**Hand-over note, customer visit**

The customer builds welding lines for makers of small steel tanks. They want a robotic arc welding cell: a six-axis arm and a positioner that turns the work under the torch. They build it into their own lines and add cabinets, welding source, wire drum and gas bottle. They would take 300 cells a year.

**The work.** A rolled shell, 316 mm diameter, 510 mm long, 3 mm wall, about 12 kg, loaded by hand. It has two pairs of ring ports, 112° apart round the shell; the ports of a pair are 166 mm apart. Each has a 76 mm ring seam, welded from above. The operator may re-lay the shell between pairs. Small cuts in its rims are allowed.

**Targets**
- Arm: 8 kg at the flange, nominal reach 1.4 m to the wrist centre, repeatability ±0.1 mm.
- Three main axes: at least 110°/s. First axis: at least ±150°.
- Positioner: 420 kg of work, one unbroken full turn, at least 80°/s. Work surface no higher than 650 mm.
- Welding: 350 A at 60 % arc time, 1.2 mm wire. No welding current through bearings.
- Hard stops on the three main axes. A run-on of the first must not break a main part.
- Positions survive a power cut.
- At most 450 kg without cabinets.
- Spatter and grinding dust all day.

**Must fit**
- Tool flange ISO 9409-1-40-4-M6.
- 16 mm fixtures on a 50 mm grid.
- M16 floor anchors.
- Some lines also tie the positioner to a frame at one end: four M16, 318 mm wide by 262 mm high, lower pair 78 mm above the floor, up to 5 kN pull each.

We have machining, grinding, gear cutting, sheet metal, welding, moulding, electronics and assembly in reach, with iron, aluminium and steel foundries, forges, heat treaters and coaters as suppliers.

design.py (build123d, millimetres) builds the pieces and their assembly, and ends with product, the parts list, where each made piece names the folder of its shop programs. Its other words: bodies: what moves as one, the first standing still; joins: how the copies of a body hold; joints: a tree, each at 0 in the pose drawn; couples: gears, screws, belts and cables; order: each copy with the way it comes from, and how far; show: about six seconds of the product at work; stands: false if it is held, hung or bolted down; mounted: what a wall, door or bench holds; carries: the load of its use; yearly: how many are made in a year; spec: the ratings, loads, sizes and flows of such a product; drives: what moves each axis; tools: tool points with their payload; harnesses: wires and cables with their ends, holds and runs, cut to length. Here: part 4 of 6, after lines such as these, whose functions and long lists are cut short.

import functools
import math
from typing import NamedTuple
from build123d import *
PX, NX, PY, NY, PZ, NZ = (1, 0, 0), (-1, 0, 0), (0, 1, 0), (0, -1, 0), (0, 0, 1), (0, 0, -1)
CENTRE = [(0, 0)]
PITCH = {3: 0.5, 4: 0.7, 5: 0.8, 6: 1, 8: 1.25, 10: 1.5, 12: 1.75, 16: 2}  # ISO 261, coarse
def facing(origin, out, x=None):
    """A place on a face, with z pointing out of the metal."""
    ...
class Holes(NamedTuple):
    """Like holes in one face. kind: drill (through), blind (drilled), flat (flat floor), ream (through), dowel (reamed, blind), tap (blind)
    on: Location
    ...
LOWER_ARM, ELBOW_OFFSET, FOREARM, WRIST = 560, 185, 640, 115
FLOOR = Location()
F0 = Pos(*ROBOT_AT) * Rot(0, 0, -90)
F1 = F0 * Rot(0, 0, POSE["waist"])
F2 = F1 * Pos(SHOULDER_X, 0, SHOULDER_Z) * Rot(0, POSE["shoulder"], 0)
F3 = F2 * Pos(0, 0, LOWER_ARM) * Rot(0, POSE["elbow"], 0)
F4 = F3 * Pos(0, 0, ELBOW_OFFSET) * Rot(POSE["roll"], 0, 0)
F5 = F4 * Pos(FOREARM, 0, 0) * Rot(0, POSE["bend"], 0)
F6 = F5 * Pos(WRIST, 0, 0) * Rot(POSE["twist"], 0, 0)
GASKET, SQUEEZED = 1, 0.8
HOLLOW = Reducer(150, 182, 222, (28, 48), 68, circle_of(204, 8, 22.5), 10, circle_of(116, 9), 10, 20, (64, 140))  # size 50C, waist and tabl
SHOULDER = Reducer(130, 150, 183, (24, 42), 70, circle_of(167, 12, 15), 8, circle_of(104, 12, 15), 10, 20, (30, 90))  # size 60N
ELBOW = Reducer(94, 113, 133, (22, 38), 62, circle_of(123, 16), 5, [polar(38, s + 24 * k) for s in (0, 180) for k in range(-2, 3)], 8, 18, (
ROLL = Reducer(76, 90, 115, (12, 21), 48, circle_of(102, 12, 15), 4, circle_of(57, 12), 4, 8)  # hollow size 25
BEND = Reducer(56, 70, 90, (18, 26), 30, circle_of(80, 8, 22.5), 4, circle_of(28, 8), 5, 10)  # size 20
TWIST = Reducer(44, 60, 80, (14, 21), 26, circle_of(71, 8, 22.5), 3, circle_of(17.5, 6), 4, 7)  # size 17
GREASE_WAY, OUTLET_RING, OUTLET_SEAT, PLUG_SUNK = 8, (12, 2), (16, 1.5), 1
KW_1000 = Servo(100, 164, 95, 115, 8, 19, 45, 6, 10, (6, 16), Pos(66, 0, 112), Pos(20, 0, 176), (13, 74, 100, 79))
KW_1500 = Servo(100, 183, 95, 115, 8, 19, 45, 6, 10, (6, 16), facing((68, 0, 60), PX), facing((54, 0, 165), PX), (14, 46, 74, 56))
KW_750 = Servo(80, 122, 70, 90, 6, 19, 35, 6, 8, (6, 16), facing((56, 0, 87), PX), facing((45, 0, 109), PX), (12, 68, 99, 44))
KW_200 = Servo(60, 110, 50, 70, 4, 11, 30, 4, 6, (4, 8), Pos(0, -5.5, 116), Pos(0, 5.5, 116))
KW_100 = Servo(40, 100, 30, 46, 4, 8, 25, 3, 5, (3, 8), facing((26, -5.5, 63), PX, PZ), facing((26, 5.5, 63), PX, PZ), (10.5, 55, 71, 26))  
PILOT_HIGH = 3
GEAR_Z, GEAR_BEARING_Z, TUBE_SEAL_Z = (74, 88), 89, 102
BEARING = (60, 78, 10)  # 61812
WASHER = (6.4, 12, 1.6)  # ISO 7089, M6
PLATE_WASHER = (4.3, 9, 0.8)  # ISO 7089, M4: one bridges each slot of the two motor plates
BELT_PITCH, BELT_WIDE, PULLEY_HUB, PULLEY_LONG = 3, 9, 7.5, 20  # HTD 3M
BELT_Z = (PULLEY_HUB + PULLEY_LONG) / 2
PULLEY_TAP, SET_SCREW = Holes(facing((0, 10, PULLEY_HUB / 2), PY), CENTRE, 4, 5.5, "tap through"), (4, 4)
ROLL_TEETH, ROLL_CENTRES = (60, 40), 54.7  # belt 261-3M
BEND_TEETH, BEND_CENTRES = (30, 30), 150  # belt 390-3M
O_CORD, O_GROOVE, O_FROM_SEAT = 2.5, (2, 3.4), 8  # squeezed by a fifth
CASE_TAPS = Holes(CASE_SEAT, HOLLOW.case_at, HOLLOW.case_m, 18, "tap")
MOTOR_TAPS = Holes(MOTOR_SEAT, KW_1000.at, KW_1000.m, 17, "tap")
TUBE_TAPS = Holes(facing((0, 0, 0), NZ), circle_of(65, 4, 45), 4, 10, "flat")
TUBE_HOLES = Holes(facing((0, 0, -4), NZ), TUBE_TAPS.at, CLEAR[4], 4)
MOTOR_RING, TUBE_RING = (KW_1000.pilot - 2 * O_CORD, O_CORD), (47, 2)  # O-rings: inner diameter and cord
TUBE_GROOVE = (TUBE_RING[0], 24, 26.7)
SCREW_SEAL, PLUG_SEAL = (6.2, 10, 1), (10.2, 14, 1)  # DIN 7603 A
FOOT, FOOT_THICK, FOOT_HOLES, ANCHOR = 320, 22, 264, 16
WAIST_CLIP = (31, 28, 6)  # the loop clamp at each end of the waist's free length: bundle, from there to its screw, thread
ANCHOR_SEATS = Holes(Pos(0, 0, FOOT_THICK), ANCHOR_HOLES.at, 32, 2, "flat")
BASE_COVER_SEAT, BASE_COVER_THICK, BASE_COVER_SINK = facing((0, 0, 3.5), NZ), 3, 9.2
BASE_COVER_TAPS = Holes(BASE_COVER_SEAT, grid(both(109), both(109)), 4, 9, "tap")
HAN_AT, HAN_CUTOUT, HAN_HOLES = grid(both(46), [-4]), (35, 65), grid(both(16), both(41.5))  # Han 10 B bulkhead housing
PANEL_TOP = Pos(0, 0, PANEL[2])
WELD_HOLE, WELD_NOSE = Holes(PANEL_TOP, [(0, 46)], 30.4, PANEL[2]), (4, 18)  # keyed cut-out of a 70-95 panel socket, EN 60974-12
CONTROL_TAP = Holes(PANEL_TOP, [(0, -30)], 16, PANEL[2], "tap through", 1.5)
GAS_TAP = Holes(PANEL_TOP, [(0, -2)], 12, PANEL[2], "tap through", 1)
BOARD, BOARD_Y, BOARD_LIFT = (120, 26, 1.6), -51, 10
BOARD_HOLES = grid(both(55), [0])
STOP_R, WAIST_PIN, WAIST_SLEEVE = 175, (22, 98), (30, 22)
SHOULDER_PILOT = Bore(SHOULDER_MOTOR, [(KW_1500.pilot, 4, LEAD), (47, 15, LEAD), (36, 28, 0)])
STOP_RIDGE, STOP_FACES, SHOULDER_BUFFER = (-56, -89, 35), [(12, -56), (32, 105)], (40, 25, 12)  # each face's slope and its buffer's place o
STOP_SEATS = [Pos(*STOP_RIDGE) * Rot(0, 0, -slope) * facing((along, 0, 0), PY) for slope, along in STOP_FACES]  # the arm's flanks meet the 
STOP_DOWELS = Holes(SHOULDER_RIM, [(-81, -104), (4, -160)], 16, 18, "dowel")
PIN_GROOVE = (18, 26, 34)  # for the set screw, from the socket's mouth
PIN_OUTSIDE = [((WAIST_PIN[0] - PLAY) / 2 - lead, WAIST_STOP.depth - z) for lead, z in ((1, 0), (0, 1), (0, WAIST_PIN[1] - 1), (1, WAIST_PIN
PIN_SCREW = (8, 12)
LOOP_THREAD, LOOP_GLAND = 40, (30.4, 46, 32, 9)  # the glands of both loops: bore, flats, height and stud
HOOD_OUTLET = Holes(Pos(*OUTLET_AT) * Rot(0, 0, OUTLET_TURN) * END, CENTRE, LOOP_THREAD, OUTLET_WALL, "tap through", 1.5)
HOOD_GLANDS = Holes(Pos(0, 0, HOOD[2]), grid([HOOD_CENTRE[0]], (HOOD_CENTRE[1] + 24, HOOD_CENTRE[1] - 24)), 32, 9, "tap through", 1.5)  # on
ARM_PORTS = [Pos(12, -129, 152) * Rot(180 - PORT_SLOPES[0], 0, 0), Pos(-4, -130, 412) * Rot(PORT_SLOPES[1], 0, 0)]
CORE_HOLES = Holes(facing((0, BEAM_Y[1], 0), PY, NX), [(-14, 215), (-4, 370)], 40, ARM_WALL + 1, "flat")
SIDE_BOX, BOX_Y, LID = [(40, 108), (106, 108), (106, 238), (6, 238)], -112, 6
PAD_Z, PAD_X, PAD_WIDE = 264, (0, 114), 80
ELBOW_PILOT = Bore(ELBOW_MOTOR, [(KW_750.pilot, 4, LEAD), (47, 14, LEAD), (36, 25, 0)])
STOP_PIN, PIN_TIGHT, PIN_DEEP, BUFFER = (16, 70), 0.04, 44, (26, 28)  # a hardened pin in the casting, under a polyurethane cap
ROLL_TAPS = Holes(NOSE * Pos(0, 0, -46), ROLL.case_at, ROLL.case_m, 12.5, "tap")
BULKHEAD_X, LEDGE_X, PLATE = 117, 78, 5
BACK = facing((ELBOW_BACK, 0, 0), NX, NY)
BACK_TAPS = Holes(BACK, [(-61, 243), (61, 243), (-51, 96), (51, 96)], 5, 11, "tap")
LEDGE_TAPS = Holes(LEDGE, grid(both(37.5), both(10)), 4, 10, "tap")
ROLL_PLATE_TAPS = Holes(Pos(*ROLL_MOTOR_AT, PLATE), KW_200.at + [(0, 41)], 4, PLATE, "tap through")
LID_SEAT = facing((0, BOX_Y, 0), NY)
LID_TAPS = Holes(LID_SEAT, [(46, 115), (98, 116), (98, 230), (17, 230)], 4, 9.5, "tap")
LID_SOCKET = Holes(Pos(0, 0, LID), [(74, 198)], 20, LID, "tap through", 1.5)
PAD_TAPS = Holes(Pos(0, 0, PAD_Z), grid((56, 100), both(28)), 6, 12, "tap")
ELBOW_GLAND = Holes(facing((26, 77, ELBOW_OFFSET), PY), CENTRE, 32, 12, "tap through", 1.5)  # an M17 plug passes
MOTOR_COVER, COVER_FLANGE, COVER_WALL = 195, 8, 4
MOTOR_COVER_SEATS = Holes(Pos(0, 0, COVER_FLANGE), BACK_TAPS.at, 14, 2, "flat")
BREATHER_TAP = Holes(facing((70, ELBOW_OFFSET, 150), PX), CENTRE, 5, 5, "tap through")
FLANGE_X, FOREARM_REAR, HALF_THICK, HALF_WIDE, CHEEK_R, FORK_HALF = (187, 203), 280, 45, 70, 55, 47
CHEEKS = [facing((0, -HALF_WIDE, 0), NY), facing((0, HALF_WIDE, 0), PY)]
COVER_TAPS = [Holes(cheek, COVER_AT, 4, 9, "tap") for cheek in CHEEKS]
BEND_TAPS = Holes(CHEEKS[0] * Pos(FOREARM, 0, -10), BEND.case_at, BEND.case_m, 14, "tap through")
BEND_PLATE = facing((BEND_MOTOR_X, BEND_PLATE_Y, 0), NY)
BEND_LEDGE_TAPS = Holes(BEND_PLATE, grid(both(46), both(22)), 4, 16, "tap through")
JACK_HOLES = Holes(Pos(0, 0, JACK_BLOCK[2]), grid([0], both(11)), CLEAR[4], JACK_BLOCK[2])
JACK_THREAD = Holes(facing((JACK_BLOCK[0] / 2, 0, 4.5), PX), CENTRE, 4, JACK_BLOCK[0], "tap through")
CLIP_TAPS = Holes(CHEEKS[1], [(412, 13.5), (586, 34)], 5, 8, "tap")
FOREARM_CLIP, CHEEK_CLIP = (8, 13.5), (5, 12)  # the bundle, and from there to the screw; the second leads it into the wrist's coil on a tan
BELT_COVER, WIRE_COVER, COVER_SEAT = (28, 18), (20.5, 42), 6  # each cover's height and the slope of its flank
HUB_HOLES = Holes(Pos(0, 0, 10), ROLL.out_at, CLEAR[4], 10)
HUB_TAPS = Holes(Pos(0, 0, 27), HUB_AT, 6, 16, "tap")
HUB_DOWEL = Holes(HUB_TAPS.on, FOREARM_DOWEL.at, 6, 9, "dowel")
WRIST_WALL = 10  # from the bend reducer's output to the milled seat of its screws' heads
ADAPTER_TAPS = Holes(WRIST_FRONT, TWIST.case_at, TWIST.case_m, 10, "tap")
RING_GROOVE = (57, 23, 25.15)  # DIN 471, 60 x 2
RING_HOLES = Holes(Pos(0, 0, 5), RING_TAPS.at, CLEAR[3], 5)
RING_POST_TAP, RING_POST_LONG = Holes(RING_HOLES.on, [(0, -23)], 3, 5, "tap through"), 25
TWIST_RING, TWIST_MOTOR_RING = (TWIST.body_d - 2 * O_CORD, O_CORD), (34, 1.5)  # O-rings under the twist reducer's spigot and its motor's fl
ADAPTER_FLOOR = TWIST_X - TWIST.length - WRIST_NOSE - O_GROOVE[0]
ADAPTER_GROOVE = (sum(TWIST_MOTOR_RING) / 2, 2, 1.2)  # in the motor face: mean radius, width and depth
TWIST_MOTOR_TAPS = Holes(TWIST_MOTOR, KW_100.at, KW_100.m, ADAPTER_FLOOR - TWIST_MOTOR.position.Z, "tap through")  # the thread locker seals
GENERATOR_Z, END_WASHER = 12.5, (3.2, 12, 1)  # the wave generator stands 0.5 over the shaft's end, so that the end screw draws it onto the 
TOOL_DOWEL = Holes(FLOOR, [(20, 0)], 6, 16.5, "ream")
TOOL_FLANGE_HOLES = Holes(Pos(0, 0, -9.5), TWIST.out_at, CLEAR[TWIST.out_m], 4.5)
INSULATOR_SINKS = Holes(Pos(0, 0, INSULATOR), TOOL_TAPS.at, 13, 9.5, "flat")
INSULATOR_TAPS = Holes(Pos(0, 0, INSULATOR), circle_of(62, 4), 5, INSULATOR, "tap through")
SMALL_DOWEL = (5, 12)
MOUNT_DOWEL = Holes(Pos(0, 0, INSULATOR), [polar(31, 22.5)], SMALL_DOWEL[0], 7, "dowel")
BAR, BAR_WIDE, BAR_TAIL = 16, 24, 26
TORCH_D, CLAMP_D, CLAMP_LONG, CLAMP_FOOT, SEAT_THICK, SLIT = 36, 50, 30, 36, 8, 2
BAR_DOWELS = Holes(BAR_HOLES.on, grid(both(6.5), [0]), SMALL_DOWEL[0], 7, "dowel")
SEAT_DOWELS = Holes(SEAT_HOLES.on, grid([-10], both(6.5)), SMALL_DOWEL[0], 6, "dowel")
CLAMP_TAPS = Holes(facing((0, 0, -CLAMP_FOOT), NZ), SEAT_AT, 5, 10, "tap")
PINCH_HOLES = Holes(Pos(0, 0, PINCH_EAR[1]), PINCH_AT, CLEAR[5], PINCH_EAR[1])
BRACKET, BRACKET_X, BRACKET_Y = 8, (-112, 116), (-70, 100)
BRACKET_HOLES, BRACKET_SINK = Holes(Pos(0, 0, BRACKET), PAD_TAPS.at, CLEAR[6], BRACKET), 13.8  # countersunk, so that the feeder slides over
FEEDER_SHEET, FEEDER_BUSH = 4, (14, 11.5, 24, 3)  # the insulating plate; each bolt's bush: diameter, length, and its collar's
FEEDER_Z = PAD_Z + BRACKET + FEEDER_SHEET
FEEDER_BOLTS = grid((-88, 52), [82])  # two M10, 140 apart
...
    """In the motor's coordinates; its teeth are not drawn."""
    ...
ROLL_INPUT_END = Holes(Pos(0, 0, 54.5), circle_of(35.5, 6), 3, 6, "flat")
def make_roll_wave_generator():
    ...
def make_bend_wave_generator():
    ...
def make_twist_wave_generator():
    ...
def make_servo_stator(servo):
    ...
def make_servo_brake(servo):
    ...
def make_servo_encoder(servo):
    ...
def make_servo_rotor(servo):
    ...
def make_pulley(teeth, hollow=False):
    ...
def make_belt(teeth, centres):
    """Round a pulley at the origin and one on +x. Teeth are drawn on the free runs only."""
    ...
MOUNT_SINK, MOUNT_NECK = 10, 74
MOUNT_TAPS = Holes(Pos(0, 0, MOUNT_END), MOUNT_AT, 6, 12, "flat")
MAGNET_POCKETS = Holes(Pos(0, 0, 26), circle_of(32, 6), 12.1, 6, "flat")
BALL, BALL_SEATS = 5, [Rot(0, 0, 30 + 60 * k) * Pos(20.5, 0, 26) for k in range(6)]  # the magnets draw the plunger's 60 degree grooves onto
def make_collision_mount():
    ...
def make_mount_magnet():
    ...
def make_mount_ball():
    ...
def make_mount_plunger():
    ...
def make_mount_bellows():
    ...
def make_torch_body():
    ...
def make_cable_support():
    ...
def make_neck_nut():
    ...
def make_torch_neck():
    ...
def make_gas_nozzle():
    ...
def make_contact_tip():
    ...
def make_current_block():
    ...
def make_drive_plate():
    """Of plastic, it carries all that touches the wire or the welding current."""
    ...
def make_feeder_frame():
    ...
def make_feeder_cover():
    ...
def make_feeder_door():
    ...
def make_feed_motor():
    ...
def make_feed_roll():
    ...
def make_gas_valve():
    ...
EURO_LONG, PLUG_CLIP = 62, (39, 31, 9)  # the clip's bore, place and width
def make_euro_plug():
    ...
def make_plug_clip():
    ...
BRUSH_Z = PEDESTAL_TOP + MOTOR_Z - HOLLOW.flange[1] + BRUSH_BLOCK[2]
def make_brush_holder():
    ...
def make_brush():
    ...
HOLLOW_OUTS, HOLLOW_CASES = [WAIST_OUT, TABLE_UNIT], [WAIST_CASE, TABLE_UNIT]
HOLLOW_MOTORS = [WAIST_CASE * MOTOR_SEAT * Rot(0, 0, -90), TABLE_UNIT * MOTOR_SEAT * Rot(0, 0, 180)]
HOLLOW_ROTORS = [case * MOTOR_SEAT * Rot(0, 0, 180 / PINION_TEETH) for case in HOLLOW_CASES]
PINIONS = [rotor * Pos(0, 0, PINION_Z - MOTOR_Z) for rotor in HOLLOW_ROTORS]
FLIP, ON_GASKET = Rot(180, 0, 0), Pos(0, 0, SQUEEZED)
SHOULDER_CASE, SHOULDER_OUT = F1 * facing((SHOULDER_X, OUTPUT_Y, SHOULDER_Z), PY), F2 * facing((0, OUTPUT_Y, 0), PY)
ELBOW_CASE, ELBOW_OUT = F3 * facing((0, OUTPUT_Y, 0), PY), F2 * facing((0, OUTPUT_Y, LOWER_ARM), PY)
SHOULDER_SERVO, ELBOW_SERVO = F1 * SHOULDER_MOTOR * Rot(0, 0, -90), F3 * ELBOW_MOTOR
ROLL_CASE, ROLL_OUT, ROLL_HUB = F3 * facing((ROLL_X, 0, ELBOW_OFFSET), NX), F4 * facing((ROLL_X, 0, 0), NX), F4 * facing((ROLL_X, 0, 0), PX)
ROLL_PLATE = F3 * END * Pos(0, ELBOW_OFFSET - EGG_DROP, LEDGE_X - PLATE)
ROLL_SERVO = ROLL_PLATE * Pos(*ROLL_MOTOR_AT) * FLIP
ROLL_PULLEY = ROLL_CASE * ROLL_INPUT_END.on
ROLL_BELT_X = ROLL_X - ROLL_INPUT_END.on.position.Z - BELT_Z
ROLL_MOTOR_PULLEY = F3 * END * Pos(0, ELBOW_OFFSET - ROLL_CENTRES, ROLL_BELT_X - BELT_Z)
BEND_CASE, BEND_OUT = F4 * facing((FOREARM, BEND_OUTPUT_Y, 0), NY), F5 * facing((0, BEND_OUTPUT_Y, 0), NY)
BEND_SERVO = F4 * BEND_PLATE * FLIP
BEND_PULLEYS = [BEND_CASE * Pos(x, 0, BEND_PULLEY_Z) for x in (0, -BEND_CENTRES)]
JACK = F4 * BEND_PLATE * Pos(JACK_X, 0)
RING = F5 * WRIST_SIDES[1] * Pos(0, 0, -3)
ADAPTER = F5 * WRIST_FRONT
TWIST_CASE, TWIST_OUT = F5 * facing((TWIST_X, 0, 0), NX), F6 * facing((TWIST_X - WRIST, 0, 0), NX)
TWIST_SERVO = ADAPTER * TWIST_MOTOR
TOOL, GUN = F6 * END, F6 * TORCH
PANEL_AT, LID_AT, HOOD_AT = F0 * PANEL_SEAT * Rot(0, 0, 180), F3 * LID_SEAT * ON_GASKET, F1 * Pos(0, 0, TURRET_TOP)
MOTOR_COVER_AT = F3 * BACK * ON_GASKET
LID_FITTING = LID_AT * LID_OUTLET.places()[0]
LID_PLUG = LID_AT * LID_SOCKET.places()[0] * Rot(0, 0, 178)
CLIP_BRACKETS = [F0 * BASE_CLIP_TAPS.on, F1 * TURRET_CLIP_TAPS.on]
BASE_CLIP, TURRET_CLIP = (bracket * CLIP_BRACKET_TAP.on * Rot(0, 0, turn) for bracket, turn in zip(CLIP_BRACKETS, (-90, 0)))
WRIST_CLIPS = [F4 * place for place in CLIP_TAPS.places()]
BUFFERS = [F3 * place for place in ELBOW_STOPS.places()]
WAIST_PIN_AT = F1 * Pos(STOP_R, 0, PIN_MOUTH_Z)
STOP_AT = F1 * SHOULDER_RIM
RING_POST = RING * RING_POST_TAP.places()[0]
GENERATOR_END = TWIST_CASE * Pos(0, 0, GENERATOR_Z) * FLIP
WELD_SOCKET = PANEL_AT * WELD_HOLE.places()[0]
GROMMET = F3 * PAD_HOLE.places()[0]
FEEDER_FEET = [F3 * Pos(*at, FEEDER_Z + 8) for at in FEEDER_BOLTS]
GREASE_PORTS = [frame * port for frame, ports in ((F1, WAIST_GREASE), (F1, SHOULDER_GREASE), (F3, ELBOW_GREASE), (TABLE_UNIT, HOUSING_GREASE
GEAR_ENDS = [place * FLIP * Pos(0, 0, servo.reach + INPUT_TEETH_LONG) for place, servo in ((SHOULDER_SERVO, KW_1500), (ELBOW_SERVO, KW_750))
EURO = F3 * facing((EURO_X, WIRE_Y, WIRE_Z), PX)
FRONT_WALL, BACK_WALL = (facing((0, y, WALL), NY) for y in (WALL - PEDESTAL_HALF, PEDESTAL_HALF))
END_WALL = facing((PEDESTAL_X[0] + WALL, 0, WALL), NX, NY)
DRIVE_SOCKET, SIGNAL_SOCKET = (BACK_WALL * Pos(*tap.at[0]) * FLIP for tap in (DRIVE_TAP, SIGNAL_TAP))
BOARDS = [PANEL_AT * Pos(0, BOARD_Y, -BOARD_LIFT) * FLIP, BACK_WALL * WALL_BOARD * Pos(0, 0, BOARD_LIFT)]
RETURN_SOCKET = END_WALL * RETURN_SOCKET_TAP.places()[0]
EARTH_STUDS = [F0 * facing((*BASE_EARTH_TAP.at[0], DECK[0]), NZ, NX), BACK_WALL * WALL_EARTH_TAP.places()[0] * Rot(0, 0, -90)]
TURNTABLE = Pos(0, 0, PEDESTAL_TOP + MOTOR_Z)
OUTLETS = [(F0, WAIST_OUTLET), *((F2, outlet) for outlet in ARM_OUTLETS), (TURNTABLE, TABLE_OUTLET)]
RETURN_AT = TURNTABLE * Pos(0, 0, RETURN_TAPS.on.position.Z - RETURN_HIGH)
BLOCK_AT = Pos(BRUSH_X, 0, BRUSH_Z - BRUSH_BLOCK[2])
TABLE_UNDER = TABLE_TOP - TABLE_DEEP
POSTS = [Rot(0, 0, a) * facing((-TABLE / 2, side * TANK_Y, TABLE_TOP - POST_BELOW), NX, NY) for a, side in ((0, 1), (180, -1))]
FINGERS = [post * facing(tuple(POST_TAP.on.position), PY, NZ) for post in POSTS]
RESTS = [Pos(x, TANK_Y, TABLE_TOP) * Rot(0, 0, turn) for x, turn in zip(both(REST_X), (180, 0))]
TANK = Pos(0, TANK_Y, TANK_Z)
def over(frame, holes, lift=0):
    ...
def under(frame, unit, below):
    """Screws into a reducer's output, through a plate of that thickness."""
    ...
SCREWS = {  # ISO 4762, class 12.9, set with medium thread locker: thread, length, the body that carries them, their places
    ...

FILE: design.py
    "Roll case screw": (4, 20, "elbow", over(F3, ROLL_TAPS, 9)),
    "Roll pulley screw": (3, 10, "roll input", over(ROLL_CASE, ROLL_INPUT_END, 5)),
    "Roll motor screw": (4, 10, "elbow", [ROLL_SERVO * Pos(x, y, KW_200.plate) for x, y in KW_200.at]),
    "Roll plate screw": (4, 14, "elbow", over(F3, LEDGE_TAPS, PLATE + PLATE_WASHER[2])),
    "Motor cover screw": (5, 16, "elbow", over(F3, BACK_TAPS, COVER_FLANGE - MOTOR_COVER_SEATS.depth + SQUEEZED)),
    "Lid screw": (4, 14, "elbow", over(F3, LID_TAPS, LID + SQUEEZED)),
    "Roll output screw": (4, 16, "forearm", over(ROLL_HUB, HUB_HOLES)),
    "Forearm screw": (6, 30, "forearm", over(ROLL_HUB, HUB_TAPS, FLANGE_X[1] - FLANGE_X[0])),
    "Bend case screw": (4, 18, "forearm", over(F4, BEND_TAPS, 8)),
    "Bend motor screw": (4, 10, "forearm", [BEND_SERVO * Pos(x, y, KW_200.plate) for x, y in KW_200.at]),
    "Bend plate screw": (4, 14, "forearm", over(F4, BEND_LEDGE_TAPS, PLATE + PLATE_WASHER[2])),
    "Tension block screw": (4, 16, "forearm", over(JACK, JACK_HOLES)),
    "Wrist clip screw": (5, 8, "forearm", over(F4, CLIP_TAPS, 2)),
    "Belt cover screw": (4, 14, "forearm", over(F4, COVER_TAPS[0], COVER_SEAT + SQUEEZED)),
    "Wire cover screw": (4, 14, "forearm", over(F4, COVER_TAPS[1], COVER_SEAT + SQUEEZED)),
    "Bend output screw": (5, 18, "wrist", under(BEND_OUT, BEND, WRIST_WALL)),
    "Ring screw": (3, 12, "wrist", over(RING, RING_HOLES)),
    "Twist motor screw": (4, 14, "wrist", over(ADAPTER, TWIST_MOTOR_TAPS, KW_100.plate)),
    "Twist end screw": (3, 8, "twist rotor", [GENERATOR_END * Pos(0, 0, END_WASHER[2])]),
    "Twist case screw": (3, 30, "wrist", over(F5, ADAPTER_TAPS, 21)),
    "Tool flange screw": (4, 10, "flange", over(TOOL, TOOL_FLANGE_HOLES)),
    "Insulator screw": (6, 16, "flange", over(TOOL, INSULATOR_SINKS, WASHER[2] - INSULATOR_SINKS.depth)),
    "Mount screw": (5, 20, "flange", over(TOOL, INSULATOR_TAPS, MOUNT_SINK)),
    "Torch bracket screw": (6, 25, "flange", over(TOOL, MOUNT_TAPS, BAR)),
    "Clamp foot screw": (5, 16, "flange", over(GUN, CLAMP_TAPS, SEAT_THICK)),
    "Pinch screw": (5, 16, "flange", over(GUN, PINCH_HOLES)),
    "Housing screw": (10, 35, "floor", over(TABLE_UNIT, HOUSING_TAPS, TOP_PLATE)),
    "Hatch screw": (6, 12, "floor", over(BACK_WALL, HATCH_TAPS, HATCH_THICK)),
    "Table case screw": (10, 35, "floor", over(TABLE_UNIT, CASE_TAPS, 20)),
    "Table motor screw": (8, 25, "floor", over(TABLE_UNIT, MOTOR_TAPS, KW_1000.plate)),
    "Brush block screw": (6, 40, "floor", over(BLOCK_AT, BLOCK_SINKS, WASHER[2] - BLOCK_SINKS.depth)),
    "Brush holder screw": (6, 20, "floor", over(BLOCK_AT, HOLDER_TAPS, 6)),
    "Table pinion screw": (6, 16, "table rotor", [PINIONS[1] * FLIP * Pos(0, 0, 2)]),
    "Table tube screw": (4, 12, "table", over(TABLE_UNIT, TUBE_HOLES)),
    "Table output screw": (10, 40, "table", over(TURNTABLE, TURNTABLE_SINKS, -TURNTABLE_SINKS.depth)),
    "Return ring screw": (6, 30, "table", over(TURNTABLE, RETURN_TAPS, RETURN_HIGH)),
    "Table screw": (8, 30, "table", over(TURNTABLE, TURNTABLE_TAPS, HUB_THICK)),
    "Finger screw": (6, 20, "table", [finger * Pos(0, 0, FINGER[2] + WASHER[2]) for finger in FINGERS]),
}


def screws(name):
    m, length, _, places = SCREWS[name]
    return [place * make_cap_screw(m, length) for place in places]


def copies(piece, places):
    return [place * piece for place in places]


def o_ring_seat(case, unit):
    return case * Pos(0, 0, unit.flange[1] + O_FROM_SEAT)


if __name__ == "__main__":
    bearings = [*(case * Pos(0, 0, GEAR_BEARING_Z) for case in HOLLOW_CASES), RING * Pos(0, 0, RING_GROOVE[1] - BEARING[2])]
    wrist_servos = [ROLL_SERVO, BEND_SERVO]
    assembly = Compound(children=[
        F0 * make_base(),  # Base-1
        F0 * BASE_COVER_SEAT * make_base_cover(),  # Base cover-1
        *copies(make_countersunk_screw(4, 10), over(F0, BASE_COVER_TAPS, BASE_COVER_THICK - BASE_COVER_SINK / 2 + 1.12 * BASE_COVER_TAPS.d)),  # Base cover screw
        PANEL_AT * make_connector_plate(),  # Connector plate-1
        *copies(make_han_socket(), [PANEL_AT * PANEL_TOP * Pos(*at) for at in HAN_AT]),  # Cabinet socket
        WELD_SOCKET * make_welding_socket(),  # Welding socket-1
        *copies(make_round_socket(16, 11, 19, 16), over(PANEL_AT, CONTROL_TAP)),  # Control socket
        *copies(make_gland(12, 6, 17, 16, 16), over(PANEL_AT, GAS_TAP)),  # Gas union
        PANEL_AT * Pos(*WELD_HOLE.at[0]) * FLIP * make_nut(30, 36, 6),  # Lock nut M30-1
        PANEL_AT * Pos(*CONTROL_TAP.at[0]) * FLIP * make_nut(16, 19, 3),  # Lock nut M16-1
        PANEL_AT * Pos(*GAS_TAP.at[0]) * FLIP * make_nut(12, 17, 4),  # Lock nut M12-1
        *copies(make_nut(20, 24, 3), [LID_AT * Pos(*LID_SOCKET.at[0]) * FLIP, END_WALL * Pos(*RETURN_SOCKET_TAP.at[0]) * FLIP]),  # Lock nut M20
        *copies(make_standoff(3, 5.5, BOARD_LIFT, 4), [board * Pos(*at, -BOARD_LIFT) for board in BOARDS for at in BOARD_HOLES]),  # Board standoff
        *copies(make_battery_board(), BOARDS),  # Battery board
        *copies(make_clip_bracket(), CLIP_BRACKETS),  # Clip bracket
        BASE_CLIP * make_p_clip(*WAIST_CLIP),  # Base clip-1
        TURRET_CLIP * make_p_clip(*WAIST_CLIP),  # Turret clip-1
        *copies(make_earth_stud(), EARTH_STUDS),  # Earth stud
        *copies(make_reducer_case(HOLLOW, True), HOLLOW_CASES),  # Hollow reducer case
        *copies(make_reducer_output(HOLLOW, [(50.1, 0), (66, 39.5)], TUBE_TAPS), HOLLOW_OUTS),  # Hollow reducer output
        *copies(make_centre_gear(), HOLLOW_CASES),  # Centre gear
        *copies(make_o_ring(*spigot_ring(HOLLOW)), [o_ring_seat(case, HOLLOW) for case in HOLLOW_CASES]),  # Hollow reducer O-ring
        *copies(make_cable_tube(), HOLLOW_OUTS),  # Cable tube
        *copies(make_o_ring(*TUBE_RING), [out * Pos(0, 0, sum(TUBE_GROOVE[1:]) / 2) for out in HOLLOW_OUTS]),  # Tube O-ring
        *copies(make_o_ring(*MOTOR_RING), [motor * Pos(0, 0, -PILOT_HIGH - O_GROOVE[0] / 2) for motor in HOLLOW_MOTORS]),  # Motor O-ring
        *copies(make_shaft_seal(50, 72, 8), [case * Pos(0, 0, TUBE_SEAL_Z + 8) * FLIP for case in HOLLOW_CASES]),  # Tube seal
        *copies(make_ring(BEARING[0], 68.6, BEARING[2]), bearings),  # Bearing inner ring
        *copies(make_ring(69.4, BEARING[1], BEARING[2]), bearings),  # Bearing outer ring
        *copies(make_servo_stator(KW_1000), HOLLOW_MOTORS),  # Servo 1000 stator
        *copies(make_servo_brake(KW_1000), HOLLOW_MOTORS),  # Servo 1000 brake
        *copies(make_servo_encoder(KW_1000), HOLLOW_MOTORS),  # Servo 1000 encoder
        *copies(make_servo_rotor(KW_1000), HOLLOW_ROTORS),  # Servo 1000 rotor
        *copies(make_pinion(), PINIONS),  # Pinion
        *copies(make_ring(6.4, 25, 2), [pinion * FLIP for pinion in PINIONS]),  # Pinion washer
        F1 * make_turret(),  # Turret-1
        WAIST_PIN_AT * make_waist_stop_pin(),  # Waist stop pin-1
        WAIST_PIN_AT * Pos(0, 0, PIN_OUTSIDE[-1][1]) * make_ring(WAIST_PIN[0] - 0.4, *WAIST_SLEEVE),  # Waist stop sleeve-1
        WAIST_PIN_AT * facing((PIN_GROOVE[0] / 2 + PIN_SCREW[1], 0, sum(PIN_GROOVE[1:]) / 2), PX) * make_set_screw(*PIN_SCREW),  # Stop pin screw-1
        *copies(make_dowel(STOP_PIN[0] + PIN_TIGHT, STOP_PIN[1]), [place * Pos(0, 0, -PIN_DEEP) for place in BUFFERS]),  # Stop pin
        *copies(make_buffer(), BUFFERS),  # Stop buffer
        STOP_AT * make_shoulder_stop(),  # Shoulder stop-1
        *copies(make_dowel(16, 40), over(F1, STOP_DOWELS, -STOP_DOWELS.depth)),  # Stop dowel
        *copies(make_shoulder_buffer(), [STOP_AT * seat for seat in STOP_SEATS]),  # Shoulder buffer
        *copies(make_ring(*PLUG_SEAL), GREASE_PORTS),  # Plug seal
        *copies(make_grease_plug(), [port * Pos(0, 0, PLUG_SEAL[2]) for port in GREASE_PORTS]),  # Grease plug
        *copies(make_o_ring(*OUTLET_RING), [frame * outlet.seat.places(-OUTLET_SEAT[1] / 2)[0] for frame, outlet in OUTLETS]),  # Outlet O-ring
        *copies(make_outlet_plug(), [frame * outlet.port.places(-PLUG_SUNK)[0] for frame, outlet in OUTLETS]),  # Outlet plug
        *copies(make_ring(*SCREW_SEAL), GEAR_ENDS),  # Gear screw seal
        HOOD_AT * make_cable_hood(),  # Cable hood-1
        *copies(make_cable_gland(32, 7.2, 36, 26), over(HOOD_AT, HOOD_GLANDS)),  # Hood gland
        *copies(make_cable_gland(LOOP_THREAD, *LOOP_GLAND), [HOOD_AT * HOOD_OUTLET.on, *(F2 * port for port in ARM_PORTS), LID_FITTING]),  # Loop gland
        SHOULDER_CASE * make_reducer_case(SHOULDER, True),  # Shoulder reducer case-1
        SHOULDER_OUT * make_reducer_output(SHOULDER, [(21, 30), (31, 54)]),  # Shoulder reducer output-1
        SHOULDER_SERVO * make_input_gear(KW_1500),  # Shoulder input gear-1
        o_ring_seat(SHOULDER_CASE, SHOULDER) * make_o_ring(*spigot_ring(SHOULDER)),  # Shoulder O-ring-1
        *copies(make_shaft_seal(30, 47, 7), [frame * pilot.on * Pos(0, 0, 7 - pilot.steps[1][1]) * FLIP for frame, pilot in ((F1, SHOULDER_PILOT), (F3, ELBOW_PILOT))]),  # Input seal
        SHOULDER_SERVO * make_servo_stator(KW_1500),  # Servo 1500 stator-1
        SHOULDER_SERVO * make_servo_brake(KW_1500),  # Servo 1500 brake-1
        SHOULDER_SERVO * make_servo_encoder(KW_1500),  # Servo 1500 encoder-1
        SHOULDER_SERVO * make_servo_rotor(KW_1500),  # Servo 1500 rotor-1
        F2 * make_lower_arm(),  # Lower arm-1
        *copies(make_bush(CORE_HOLES.d, 0, 7), over(F2, CORE_HOLES)),  # Core plug
        ELBOW_CASE * make_reducer_case(ELBOW, True),  # Elbow reducer case-1
        ELBOW_OUT * make_reducer_output(ELBOW, [(21, 26), (31, 50)]),  # Elbow reducer output-1
        ELBOW_SERVO * make_input_gear(KW_750),  # Elbow input gear-1
        o_ring_seat(ELBOW_CASE, ELBOW) * make_o_ring(*spigot_ring(ELBOW)),  # Elbow O-ring-1
        ELBOW_SERVO * make_servo_stator(KW_750),  # Servo 750 stator-1
        ELBOW_SERVO * make_servo_brake(KW_750),  # Servo 750 brake-1
        ELBOW_SERVO * make_servo_encoder(KW_750),  # Servo 750 encoder-1
        ELBOW_SERVO * make_servo_rotor(KW_750),  # Servo 750 rotor-1
        F3 * make_elbow_housing(),  # Elbow housing-1
        F3 * BACK * make_motor_cover_gasket(),  # Motor cover gasket-1
        MOTOR_COVER_AT * make_motor_cover(),  # Motor cover-1
        MOTOR_COVER_AT * BREATHER_TAP.on * make_breather(),  # Breather-1
        F3 * LID_SEAT * make_lid_gasket(),  # Lid gasket-1
        LID_AT * make_box_lid(),  # Box lid-1
        LID_PLUG * make_angle_plug(),  # Angle plug-1
        *copies(make_cable_gland(32, 7.2, 36, 26), over(F3, ELBOW_GLAND)),  # Elbow gland
        GROMMET * make_feeder_grommet(),  # Feeder grommet-1

        Pos(*RETURN_HOLE, PEDESTAL_TOP) * make_bush(TOP_PLATE_BUSH.d, 15.1, 10),  # Cable bush-1
        ROLL_CASE * make_reducer_case(ROLL, False),  # Roll reducer case-1
        ROLL_OUT * make_reducer_output(ROLL, [(36, 0), (70, 14)]),  # Roll flexspline-1
        ROLL_CASE * make_roll_wave_generator(),  # Roll wave generator-1
        ROLL_PULLEY * make_pulley(ROLL_TEETH[0], hollow=True),  # Roll input pulley-1
        ROLL_MOTOR_PULLEY * make_pulley(ROLL_TEETH[1]),  # Roll motor pulley-1
        F3 * facing((ROLL_BELT_X, 0, ELBOW_OFFSET), PX, NZ) * make_belt(ROLL_TEETH, ROLL_CENTRES),  # Roll belt-1
        ROLL_PLATE * make_roll_motor_plate(),  # Roll motor plate-1
        *copies(make_ring(*PLATE_WASHER), over(F3, LEDGE_TAPS, PLATE) + over(F4, BEND_LEDGE_TAPS, PLATE)),  # Plate washer
        ROLL_PLATE * ROLL_PLATE_TAPS.places(-PLATE)[-1] * FLIP * make_standoff(4, 7, 60, 5),  # Tie post-1
        *copies(make_servo_stator(KW_200), wrist_servos),  # Servo 200 stator
        *copies(make_servo_brake(KW_200), wrist_servos),  # Servo 200 brake
        *copies(make_servo_encoder(KW_200), wrist_servos),  # Servo 200 encoder
        *copies(make_servo_rotor(KW_200), wrist_servos),  # Servo 200 rotor
        ROLL_HUB * make_roll_hub(),  # Roll hub-1
        ROLL_HUB * HUB_DOWEL.places(-HUB_DOWEL.depth)[0] * make_dowel(6, 16),  # Hub dowel-1
        ROLL_HUB * HUB_HOLES.on * FLIP * make_wire_guide(),  # Wire guide-1
        F4 * make_forearm(),  # Forearm-1
        *copies(make_side_gasket(), [F4 * cheek for cheek in CHEEKS]),  # Side gasket
        F4 * CHEEKS[0] * ON_GASKET * make_belt_cover(),  # Belt cover-1
        F4 * CHEEKS[1] * ON_GASKET * make_wire_cover(),  # Wire cover-1
        BEND_CASE * make_reducer_case(BEND, False),  # Bend reducer case-1
        BEND_OUT * make_reducer_output(BEND, [(52, 12)]),  # Bend flexspline-1
        BEND_CASE * make_bend_wave_generator(),  # Bend wave generator-1
        *copies(make_pulley(BEND_TEETH[0]), BEND_PULLEYS),  # Bend pulley
        *copies(make_set_screw(*SET_SCREW), [pulley * facing((0, KW_200.shaft / 2 + SET_SCREW[1], PULLEY_HUB / 2), PY) for pulley in (ROLL_MOTOR_PULLEY, *BEND_PULLEYS)]),  # Set screw
        BEND_PULLEYS[1] * Pos(0, 0, BELT_Z) * make_belt(BEND_TEETH, BEND_CENTRES),  # Bend belt-1
        F4 * BEND_PLATE * make_bend_motor_plate(),  # Bend motor plate-1
        JACK * make_tension_block(),  # Tension block-1
        JACK * JACK_THREAD.on * Pos(0, 0, 6) * make_hexagon_bolt(4, 20, 7, 2.8),  # Jack screw-1
        JACK * JACK_THREAD.on * make_nut(4, 7, 3.2),  # Jack nut-1
        WRIST_CLIPS[0] * make_p_clip(*FOREARM_CLIP, CLIP_TAPS.d),  # Forearm clip-1
        WRIST_CLIPS[1] * make_p_clip(*CHEEK_CLIP, CLIP_TAPS.d),  # Cheek clip-1
        F5 * make_wrist_body(),  # Wrist body-1
        RING * make_hollow_ring(),  # Hollow ring-1
        RING_POST * make_standoff(3, 5, RING_POST_LONG, 4),  # Wrist tie post-1
        RING * Pos(0, 0, RING_GROOVE[1]) * make_circlip(),  # Circlip-1
        ADAPTER * make_wrist_adapter(),  # Wrist adapter-1
        ADAPTER * Pos(0, 0, ADAPTER_FLOOR + O_GROOVE[0] / 2) * make_o_ring(*TWIST_RING),  # Twist O-ring-1
        TWIST_SERVO * Pos(0, 0, -ADAPTER_GROOVE[2] / 2) * make_o_ring(*TWIST_MOTOR_RING),  # Twist motor O-ring-1
        TWIST_SERVO * make_servo_stator(KW_100),  # Servo 100 stator-1
        TWIST_SERVO * make_servo_brake(KW_100),  # Servo 100 brake-1
        TWIST_SERVO * make_servo_encoder(KW_100),  # Servo 100 encoder-1
        TWIST_SERVO * make_servo_rotor(KW_100),  # Servo 100 rotor-1
        TWIST_CASE * make_reducer_case(TWIST, False),  # Twist reducer case-1
        TWIST_OUT * make_reducer_output(TWIST, [(41, 10), (8, 7.5)]),  # Twist flexspline-1
        TWIST_CASE * make_twist_wave_generator(),  # Twist wave generator-1
        GENERATOR_END * make_ring(*END_WASHER),  # Twist end washer-1
        TOOL * make_tool_flange(),  # Tool flange-1
        TOOL * TOOL_DOWEL.places(-10)[0] * make_dowel(6, 16),  # Flange dowel-1
        TOOL * make_insulator(),  # Insulator-1
        *copies(make_ring(*WASHER), over(TOOL, INSULATOR_SINKS, -INSULATOR_SINKS.depth) + over(BLOCK_AT, BLOCK_SINKS, -BLOCK_SINKS.depth)),  # Washer
        *copies(make_dowel(*SMALL_DOWEL), [place for frame, pins in ((TOOL, MOUNT_DOWEL), (F6, BAR_DOWELS), (F6, SEAT_DOWELS)) for place in over(frame, pins, -pins.depth)]),  # Torch dowel
        TOOL * make_collision_mount(),  # Collision mount-1
        *copies(make_mount_ball(), [TOOL * seat for seat in BALL_SEATS]),  # Mount ball
        *copies(make_mount_magnet(), over(TOOL, MAGNET_POCKETS)),  # Mount magnet
        TOOL * make_mount_plunger(),  # Mount plunger-1
        TOOL * make_mount_bellows(),  # Mount bellows-1
        F6 * make_torch_bracket(),  # Torch bracket-1
        GUN * make_torch_clamp(),  # Torch clamp-1
        GUN * make_torch_body(),  # Torch body-1
        GUN * make_cable_support(),  # Cable support-1
        GUN * make_neck_nut(),  # Neck nut-1
        GUN * make_torch_neck(),  # Torch neck-1
        GUN * make_gas_nozzle(),  # Gas nozzle-1
        GUN * make_contact_tip(),  # Contact tip-1
        F3 * PAD_TAPS.on * make_feeder_bracket(),  # Feeder bracket-1
        F3 * Pos(0, 0, FEEDER_Z - FEEDER_SHEET) * make_feeder_insulator(),  # Feeder insulator-1
        F3 * make_feeder_frame(),  # Feeder frame-1
        F3 * make_drive_plate(),  # Drive plate-1
        F3 * make_current_block(),  # Current block-1
        F3 * COVER_SCREW.places(2.5)[0] * make_cap_screw(4, 10),  # Feeder cover screw-1
        F3 * make_feeder_cover(),  # Feeder cover-1
        F3 * make_feeder_door(),  # Feeder door-1
        F3 * make_feed_motor(),  # Feed motor-1
        F3 * make_feed_roll(),  # Feed roll-1
        F3 * make_gas_valve(),  # Gas valve-1
        EURO * make_euro_plug(),  # Euro plug-1
        EURO * Pos(0, 0, PLUG_CLIP[1]) * make_plug_clip(),  # Plug clip-1
        *copies(make_feeder_bush(), FEEDER_FEET),  # Feeder bush
        *copies(make_hexagon_bolt(10, 40, 16, 6.4), [foot * Pos(0, 0, FEEDER_BUSH[3] + 2) for foot in FEEDER_FEET]),  # Feeder bolt
        *copies(make_ring(10.5, 20, 2), [F3 * Pos(*at, PAD_Z) * FLIP for at in FEEDER_BOLTS] + [foot * Pos(0, 0, FEEDER_BUSH[3]) for foot in FEEDER_FEET]),  # Feeder washer
        *copies(make_nut(10, 16, 8.4), [F3 * Pos(*at, PAD_Z - 2) * FLIP for at in FEEDER_BOLTS]),  # Feeder nut
        make_sole_plate(),  # Sole plate-1
        FRONT_WALL * make_front_wall(),  # Front wall-1
        FRONT_WALL * RATING_AT * make_rating_plate(),  # Rating plate-1
        *copies(make_drive_rivet(), over(FRONT_WALL, RATING_HOLES, RATING_PLATE[2])),  # Drive rivet
        BACK_WALL * make_back_wall(),  # Back wall-1
        BACK_WALL * Pos(0, 0, -HATCH_THICK) * make_hatch(),  # Hatch-1
        END_WALL * make_end_wall(),  # End wall-1
        facing((PEDESTAL_X[1], 0, 0), PX) * make_upright(),  # Upright-1
        Pos(0, 0, PEDESTAL_TOP - TOP_PLATE) * make_top_plate(),  # Top plate-1
        DRIVE_SOCKET * make_round_socket(25, 19, 30, 22, 16),  # Table socket-1
        SIGNAL_SOCKET * make_round_socket(16, 11, 19, 16, 16),  # Table encoder socket-1
        RETURN_SOCKET * make_return_terminal(),  # Return terminal-1
        TABLE_UNIT * make_gear_housing(),  # Gear housing-1
        *copies(make_dowel(*BIG_DOWEL), over(TABLE_UNIT, HOUSING_DOWELS, -HOUSING_DOWELS.depth) + over(TURNTABLE, TABLE_DOWEL, -TABLE_DOWEL.depth)),  # Table dowel
        BLOCK_AT * make_brush_block(),  # Brush block-1
        Pos(0, 0, BRUSH_Z) * make_brush_holder(),  # Brush holder-1
        *copies(make_brush(), [Pos(0, 0, BRUSH_Z + 14) * Rot(a, 0, 0) for a in (0, 180)]),  # Brush
        TURNTABLE * make_table_adapter(),  # Table adapter-1
        RETURN_AT * make_return_ring(),  # Return ring-1
        Pos(0, 0, TABLE_UNDER) * make_hub_plate(),  # Hub plate-1
        *copies(make_table_rib(), [Rot(0, 0, a) * Pos(0, RIB_AT, TABLE_UNDER + HUB_THICK + RIB_HIGH / 2) * Rot(90 + 2 * a, 0, 0) * Pos(0, 0, -RIB / 2) for a in (0, 180, 90, 270)]),  # Table rib
        *copies(make_table_skirt(), [Rot(0, 0, 45 * k) * facing((0, SKIRT - TABLE / 2, TABLE_UNDER), NY) for k in range(8)]),  # Table skirt
        Pos(0, 0, TABLE_TOP - TOP_THICK) * make_table_top(),  # Table top-1
        *copies(make_tank_rest(), RESTS),  # Tank rest
        *copies(make_dowel(16, 40), [place for rest in RESTS for place in over(rest, REST_DOWELS, -REST_DOWELS.depth)]),  # Rest dowel
        *copies(make_clamp_post(), POSTS),  # Clamp post
        *copies(make_hexagon_bolt(10, 35, 16, 6.4), [post * POST_BORE.places()[0] for post in POSTS]),  # Post bolt
        *copies(make_post_nut(), [post * POST_BORE.places(-POST[0] - SKIRT)[0] * FLIP for post in POSTS]),  # Post nut
        RESTS[1] * REST_INDEX.places(-REST_INDEX.depth)[0] * make_dowel(6, 16),  # Index pin-1
        *copies(make_clamp_finger(), FINGERS),  # Clamp finger
        *copies(make_ring(*WASHER), [finger * Pos(0, 0, FINGER[2]) for finger in FINGERS]),  # Finger washer
        TANK * make_tank(),  # Tank-1
        *screws("Panel screw"),  # Panel screw
        *screws("Socket screw"),  # Socket screw
        *screws("Board screw"),  # Board screw
        *screws("Base bracket screw"),  # Base bracket screw
        *screws("Base clip screw"),  # Base clip screw
        *screws("Turret bracket screw"),  # Turret bracket screw
        *screws("Turret clip screw"),  # Turret clip screw
        *screws("Waist output screw"),  # Waist output screw
        *screws("Waist tube screw"),  # Waist tube screw
        *screws("Waist case screw"),  # Waist case screw
        *screws("Waist motor screw"),  # Waist motor screw
        *screws("Waist pinion screw"),  # Waist pinion screw
        *screws("Shoulder stop screw"),  # Shoulder stop screw
        *screws("Hood screw"),  # Hood screw
        *screws("Shoulder case screw"),  # Shoulder case screw
        *screws("Shoulder motor screw"),  # Shoulder motor screw
        *screws("Shoulder gear screw"),  # Shoulder gear screw
        *screws("Shoulder output screw"),  # Shoulder output screw
        *screws("Elbow output screw"),  # Elbow output screw
        *screws("Elbow case screw"),  # Elbow case screw
        *screws("Elbow motor screw"),  # Elbow motor screw
        *screws("Elbow gear screw"),  # Elbow gear screw
        *screws("Roll case screw"),  # Roll case screw
        *screws("Roll pulley screw"),  # Roll pulley screw
        *screws("Roll motor screw"),  # Roll motor screw
        *screws("Roll plate screw"),  # Roll plate screw
        *screws("Motor cover screw"),  # Motor cover screw
        *screws("Lid screw"),  # Lid screw
        *copies(make_countersunk_screw(6, 16), over(F3, PAD_TAPS, BRACKET - BRACKET_SINK / 2 + 1.12 * PAD_TAPS.d)),  # Bracket screw
        *screws("Roll output screw"),  # Roll output screw
        *screws("Forearm screw"),  # Forearm screw
        *screws("Bend case screw"),  # Bend case screw
        *screws("Bend motor screw"),  # Bend motor screw
        *screws("Bend plate screw"),  # Bend plate screw
        *screws("Tension block screw"),  # Tension block screw
        *screws("Wrist clip screw"),  # Wrist clip screw
        *screws("Belt cover screw"),  # Belt cover screw
        *screws("Wire cover screw"),  # Wire cover screw
        *screws("Bend output screw"),  # Bend output screw
        *screws("Ring screw"),  # Ring screw
        *screws("Twist motor screw"),  # Twist motor screw
        *screws("Twist end screw"),  # Twist end screw
        *screws("Twist case screw"),  # Twist case screw
        *screws("Tool flange screw"),  # Tool flange screw
        *screws("Insulator screw"),  # Insulator screw
        *screws("Mount screw"),  # Mount screw
        *screws("Torch bracket screw"),  # Torch bracket screw
        *screws("Clamp foot screw"),  # Clamp foot screw
        *screws("Pinch screw"),  # Pinch screw
        *screws("Housing screw"),  # Housing screw
        *screws("Hatch screw"),  # Hatch screw
        *screws("Table case screw"),  # Table case screw
        *screws("Table motor screw"),  # Table motor screw
        *screws("Brush block screw"),  # Brush block screw
        *screws("Brush holder screw"),  # Brush holder screw
        *screws("Table pinion screw"),  # Table pinion screw
        *screws("Table tube screw"),  # Table tube screw
        *screws("Table output screw"),  # Table output screw
        *screws("Return ring screw"),  # Return ring screw
        *screws("Table screw"),  # Table screw
        *screws("Finger screw"),  # Finger screw
        *copies(make_anchor(FOOT_THICK - ANCHOR_SEATS.depth), over(F0, ANCHOR_SEATS, -ANCHOR_SEATS.depth)),  # Base anchor
        *copies(make_anchor(WALL), [Pos(*at, WALL) for at in SOLE_HOLES]),  # Sole anchor
    ])


# ======== The product

def spot(frame, x=0, y=0, z=0):
    return [round(v, 3) for v in (frame * Pos(x, y, z)).position]


def way(frame, direction=PZ):
    return [round(v, 6) for v in (frame * Pos(*direction)).position - frame.position]


def each(name, *numbers):
    return [f"{name}-{n}" for n in numbers or range(1, len(SCREWS[name][3]) + 1)]


def ones(*names):
    return [f"{name}-1" for name in names]


def made(material, finish, *names, **more):
    return {name: {"folder": name.lower().replace(" ", "_"), "material": material, "finish": finish, **more} for name in names}


def bought(name, material, finish, grams, threads=(), **more):
    return {"bought": name, "material": material, "finish": finish, "grams": grams, **({"threads": list(threads)} if threads else {}), **more}


def stud(d, pitch, long, on=FLOOR):
    return [{"male": True, "d": d, "pitch": pitch, "from": spot(on), "to": spot(on, z=-long)}]


def standoff(m, length, tail, grams):
    return bought(f"male-female hexagon standoff M{m} x {length} + {tail}, steel", "steel", "zinc steel", grams, stud(m, PITCH[m], tail) + Holes(Pos(0, 0, length), CENTRE, m, 2.5 * m).threads())


def servo_pieces(watts, servo, torque, grams):
    name = f"AC servo motor {watts} W 200 V, {torque} N m, {servo.frame} flange, with 24 V brake, 17-bit absolute encoder and oil seal"
    return {f"Servo {watts} stator": bought(name, "aluminium", "black paint", round(0.56 * grams)), f"Servo {watts} brake": bought(name, "steel", "black paint", round(0.2 * grams)),
            f"Servo {watts} encoder": bought(name, "aluminium", "#2c2c30 paint", round(0.04 * grams)), f"Servo {watts} rotor": bought(name, "steel", "bright steel", round(0.2 * grams), servo.end_hole.threads())}


def servo_case(watts, n=1):
    return [f"Servo {watts} {part}-{n}" for part in ("stator", "brake", "encoder")]


def whole_servo(watts, n=1):
    return servo_case(watts, n) + [f"Servo {watts} rotor-{n}"]


ORANGE, DEEP_ORANGE = "#ee7d2e paint", "#d9521e paint"
HOLLOW_NAME = "hollow cycloidal reducer size 50C, 32.54 to 1, 490 N m, with main bearings and centre gear"
SHOULDER_NAME = "cycloidal reducer size 60N, 141 to 1, 600 N m, with main bearings and input gear"
ELBOW_NAME = "cycloidal reducer size 25N, 121 to 1, 245 N m, with main bearings and input gear"
ROLL_NAME = "strain wave reducer, high-torque hollow unit 25, 50 to 1, 51 N m, with crossed roller bearing"
BEND_NAME = "strain wave reducer, flat unit 20 with input shaft, 100 to 1, 40 N m, with crossed roller bearing"
TWIST_NAME = "strain wave reducer, flat unit 17, 50 to 1, 16 N m, with crossed roller bearing"
BEARING_NAME = "deep groove ball bearing 61812-2RS, 60 x 78 x 10, sealed"
FEEDER_NAME = "robot MIG feeder unit with DC motor 24 V 80 W and tachogenerator, solenoid valve and Euro socket"
TORCH_NAME = "robot MIG torch body 350 A, air-cooled, with cable support"
NECK_NAME = "swan neck 35 degrees for a 350 A robot MIG torch, with nut, nozzle and 1.2 tip"
MOUNT_NAME = "torch collision mount with magnet coupling, steel coupling plate and normally closed contact"
BRUSH_NAME = "twin earthing brush holder 400 A with sprung copper-graphite brushes"

PIECES = {
    **made("cast iron", "#1b1b1f paint", "Base"),
    **made("cast iron", DEEP_ORANGE, "Gear housing"),
    **made("ductile iron", ORANGE, "Turret", "Lower arm", "Shoulder stop"),
    **made("aluminium A356", ORANGE, "Cable hood", "Elbow housing", "Motor cover", "Forearm", "Belt cover", "Wire cover", "Wrist body"),
    **made("mild steel S235", "#1b1b1f paint", "Connector plate", "Base cover"),
    **made("mild steel S235", ORANGE, "Box lid"),
    **made("mild steel S235", "zinc steel", "Roll motor plate", "Bend motor plate", "Tension block", "Clip bracket"),
    **made("mild steel S235", DEEP_ORANGE, "Sole plate", "Front wall", "Back wall", "End wall", "Upright", "Top plate", "Hatch"),
    **made("structural steel S355", "bright steel", "Table top", "Table skirt", "Table rib", "Hub plate"),
    **made("steel C45", "blackened steel", "Cable tube", "Roll hub", "Hollow ring", "Tool flange", "Table adapter", "Clamp post", "Post nut"),
    **made("steel C45", "bright steel", "Tank rest"),
    **made("structural steel S355", "blackened steel", "Waist stop pin"),
    **made("alloy steel 42CrMo4", "blackened steel", "Clamp finger"),
    **made("case-hardening steel 16MnCr5", "ground steel", "Pinion"),
    **made("aluminium 6061-T6", "aluminium", "Torch bracket", "Torch clamp", "Feeder bracket"),
    **made("aluminium 5052-H32", "aluminium", "Rating plate"),
    **made("aluminium 6061-T6", "black anodised aluminium", "Wrist adapter"),
    **made("phenolic laminate", "#23254a plastic", "Insulator", "Brush block"),
    **made("phenolic laminate", "#d9cf9a plastic", "Feeder insulator"),
    **made("rubber NBR", "black rubber", "Motor cover gasket", "Lid gasket", "Side gasket"),
    **made("acetal (POM)", "white plastic", "Wire guide"),
    **made("copper", "copper", "Return ring"),
    **made("FR4", "green plastic", "Battery board"),
    "Tank": bought("workpiece: rolled tank shell 316 x 510 x 3 with four ports", "mild steel S235", "grey steel", 12300, prop=True, inside="blackened steel"),
    **servo_pieces(1000, KW_1000, 3.18, 4500), **servo_pieces(1500, KW_1500, 4.77, 5400), **servo_pieces(750, KW_750, 2.39, 2900),
    **servo_pieces(200, KW_200, 0.64, 1300), **servo_pieces(100, KW_100, 0.32, 650),
    "Hollow reducer case": bought(HOLLOW_NAME, "alloy steel", "grey steel", 6000),
    "Hollow reducer output": bought(HOLLOW_NAME, "alloy steel", "bright steel", 7100, HOLLOW.out_holes.threads() + TUBE_TAPS.threads()),
    "Centre gear": bought(HOLLOW_NAME, "hardened alloy steel", "ground steel", 2200),
    "Shoulder reducer case": bought(SHOULDER_NAME, "alloy steel", "grey steel", 3100),
    "Shoulder reducer output": bought(SHOULDER_NAME, "alloy steel", "bright steel", 5800, SHOULDER.out_holes.threads()),
    "Shoulder input gear": bought(SHOULDER_NAME, "hardened alloy steel", "ground steel", 180),
    "Elbow reducer case": bought(ELBOW_NAME, "alloy steel", "grey steel", 1400),
    "Elbow reducer output": bought(ELBOW_NAME, "alloy steel", "bright steel", 2400, ELBOW.out_holes.threads()),
    "Elbow input gear": bought(ELBOW_NAME, "hardened alloy steel", "ground steel", 150),
    "Roll reducer case": bought(ROLL_NAME, "alloy steel", "grey steel", 1000),
    "Roll flexspline": bought(ROLL_NAME, "alloy steel", "bright steel", 560, ROLL.out_holes.threads()),
    "Roll wave generator": bought(ROLL_NAME, "alloy steel", "bright steel", 400, ROLL_INPUT_END.threads()),
    "Bend reducer case": bought(BEND_NAME, "alloy steel", "blackened steel", 400),
    "Bend flexspline": bought(BEND_NAME, "alloy steel", "bright steel", 260, BEND.out_holes.threads()),
    "Bend wave generator": bought(BEND_NAME, "alloy steel", "bright steel", 160),
    "Twist reducer case": bought(TWIST_NAME, "alloy steel", "blackened steel", 300),
    "Twist flexspline": bought(TWIST_NAME, "alloy steel", "bright steel", 130, TWIST.out_holes.threads()),
    "Twist wave generator": bought(TWIST_NAME, "alloy steel", "bright steel", 100),
    "Bearing inner ring": bought(BEARING_NAME, "bearing steel", "ground steel", 50),
    "Bearing outer ring": bought(BEARING_NAME, "bearing steel", "ground steel", 55),
    "Circlip": bought("shaft circlip DIN 471 60 x 2", "spring steel", "blackened steel", 13, flexible=True),
    "Tube seal": bought("rotary shaft seal 50 x 72 x 8, type A, nbr", "rubber NBR", "black rubber", 35),
    "Input seal": bought("rotary shaft seal 30 x 47 x 7, type A, nbr", "rubber NBR", "black rubber", 16),
    **{f"{name} O-ring": {"bought": f"ORING {inner:g}x{cord:g}"} for name, (inner, cord) in (
        ("Hollow reducer", spigot_ring(HOLLOW)), ("Shoulder", spigot_ring(SHOULDER)), ("Elbow", spigot_ring(ELBOW)), ("Motor", MOTOR_RING), ("Tube", TUBE_RING), ("Outlet", OUTLET_RING),
        ("Twist", TWIST_RING), ("Twist motor", TWIST_MOTOR_RING))},
    "Gear screw seal": bought("copper sealing washer DIN 7603 A 6 x 10 x 1", "copper", "copper", 0.4),
    "Plug seal": bought("copper sealing washer DIN 7603 A 10 x 14 x 1", "copper", "copper", 0.6),
    "Grease plug": bought("screw plug DIN908 M10x1, steel, hexagon socket 5", "steel", "zinc steel", 7, stud(10, 1, 8)),
    "Outlet plug": bought("taper screw plug DIN906 M10x1, steel, hexagon socket 5", "steel", "zinc steel", 3.9, [{**thread, "taper": "1:16"} for thread in stud(10, 1, 8)]),
    "Pinion washer": bought("shaft end washer 6.4 x 25 x 2", "steel", "blackened steel", 7),
    "Twist end washer": bought("shaft end washer 3.2 x 12 x 1", "steel", "blackened steel", 0.8),
    "Stop pin": bought("hardened and ground oversize dowel pin, 16 u6 x 70", "hardened steel", "ground steel", 109),
    "Stop buffer": bought("polyurethane buffer cap 26 x 28 for a 16 pin, 90 Shore A", "polyurethane rubber", "black rubber", 12),
    "Waist stop sleeve": bought("polyurethane sleeve 22 x 30 x 22, 90 Shore A", "polyurethane rubber", "black rubber", 9), "Stop pin screw": {"bought": "ISO4026 M8x12"},
    "Shoulder buffer": bought("polyurethane stop buffer 40 x 25, 90 Shore A, on a steel plate with M8 stud", "steel", "black rubber", 62, stud(8, PITCH[8], SHOULDER_BUFFER[2])),
    "Breather": bought("sintered breather plug M5", "brass", "blackened steel", 2, stud(5, PITCH[5], 4)),
    "Roll input pulley": bought("timing pulley HTD 3M, 60 teeth, 9 mm belt, bore 30, centring recess 42 H7, six holes", "aluminium 6061", "aluminium", 55),
    "Roll motor pulley": bought("timing pulley HTD 3M, 40 teeth, 9 mm belt, bore 11, keyway and M4 hole", "aluminium 6061", "aluminium", 38, PULLEY_TAP.threads()),
    "Bend pulley": bought("timing pulley HTD 3M, 30 teeth, 9 mm belt, bore 11, keyway and M4 hole", "aluminium 6061", "aluminium", 22, PULLEY_TAP.threads()),
    "Roll belt": bought("timing belt round-tooth 3 mm, 9 wide, endless, 261 long, 87 teeth", "rubber", "black rubber", 5, flexible=True),
    "Bend belt": bought("timing belt round-tooth 3 mm, 9 wide, endless, 390 long, 130 teeth", "rubber", "black rubber", 8, flexible=True),
    "Cabinet socket": bought("heavy-duty bulkhead socket size 10 B, 42 crimp contacts 10 A 250 V, coded", "aluminium", "grey paint", 190),
    "Welding socket": bought("insulated welding panel socket 70-95, EN 60974-12, 400 A, with tab and M8 bolt for two cable lugs", "brass", "black plastic", 210, stud(30, 1.5, 18)),
    "Return terminal": bought("insulated feed-through terminal M12 for cable lugs, 400 A", "brass", "chrome", 130, stud(20, 1.5, 18)),
    "Control socket": bought("circular panel socket M17, 9 poles", "brass", "chrome", 25, stud(16, 1.5, 12)),
    "Table socket": bought("circular power panel socket M23, 8 poles, 630 V 30 A", "brass", "chrome", 70, stud(25, 1.5, 16)),
    "Table encoder socket": bought("circular panel socket M12, 8 poles, screened", "brass", "chrome", 25, stud(16, 1.5, 16)),
    "Angle plug": bought("circular connector M23, 9 poles, panel socket with angled plug", "brass", "chrome", 160, stud(20, 1.5, 12)),
    "Gas union": bought("push-in bulkhead union for 6 mm hose", "brass", "chrome", 20, stud(12, 1, 16)),
    "Board standoff": standoff(3, BOARD_LIFT, 4, 2), "Tie post": standoff(4, 60, 5, 19), "Wrist tie post": standoff(3, RING_POST_LONG, 4, 3),
    "Earth stud": bought("earthing stud M6 with hexagon collar and serrated nut", "brass", "brass", 13, stud(6, 1, 10)), "Washer": {"bought": "ISO7089 M6"},
    **{name: bought(f"cushioned loop clamp for a {WAIST_CLIP[0]} mm bundle, M6", "zinc steel", "zinc steel", 13) for name in ("Base clip", "Turret clip")},
    "Forearm clip": bought("cushioned loop clamp for an 8 mm bundle, M5", "zinc steel", "zinc steel", 6),
    "Cheek clip": bought("cushioned loop clamp for a 5 mm bundle, M5", "zinc steel", "zinc steel", 5),
    "Hood gland": bought("split cable gland M32 x 1.5, 7 mm insert", "PA6", "black plastic", 28, stud(32, 1.5, 8)),
    "Elbow gland": bought("split cable gland M32 x 1.5, 7 mm insert", "PA6", "black plastic", 28, stud(32, 1.5, 8)),
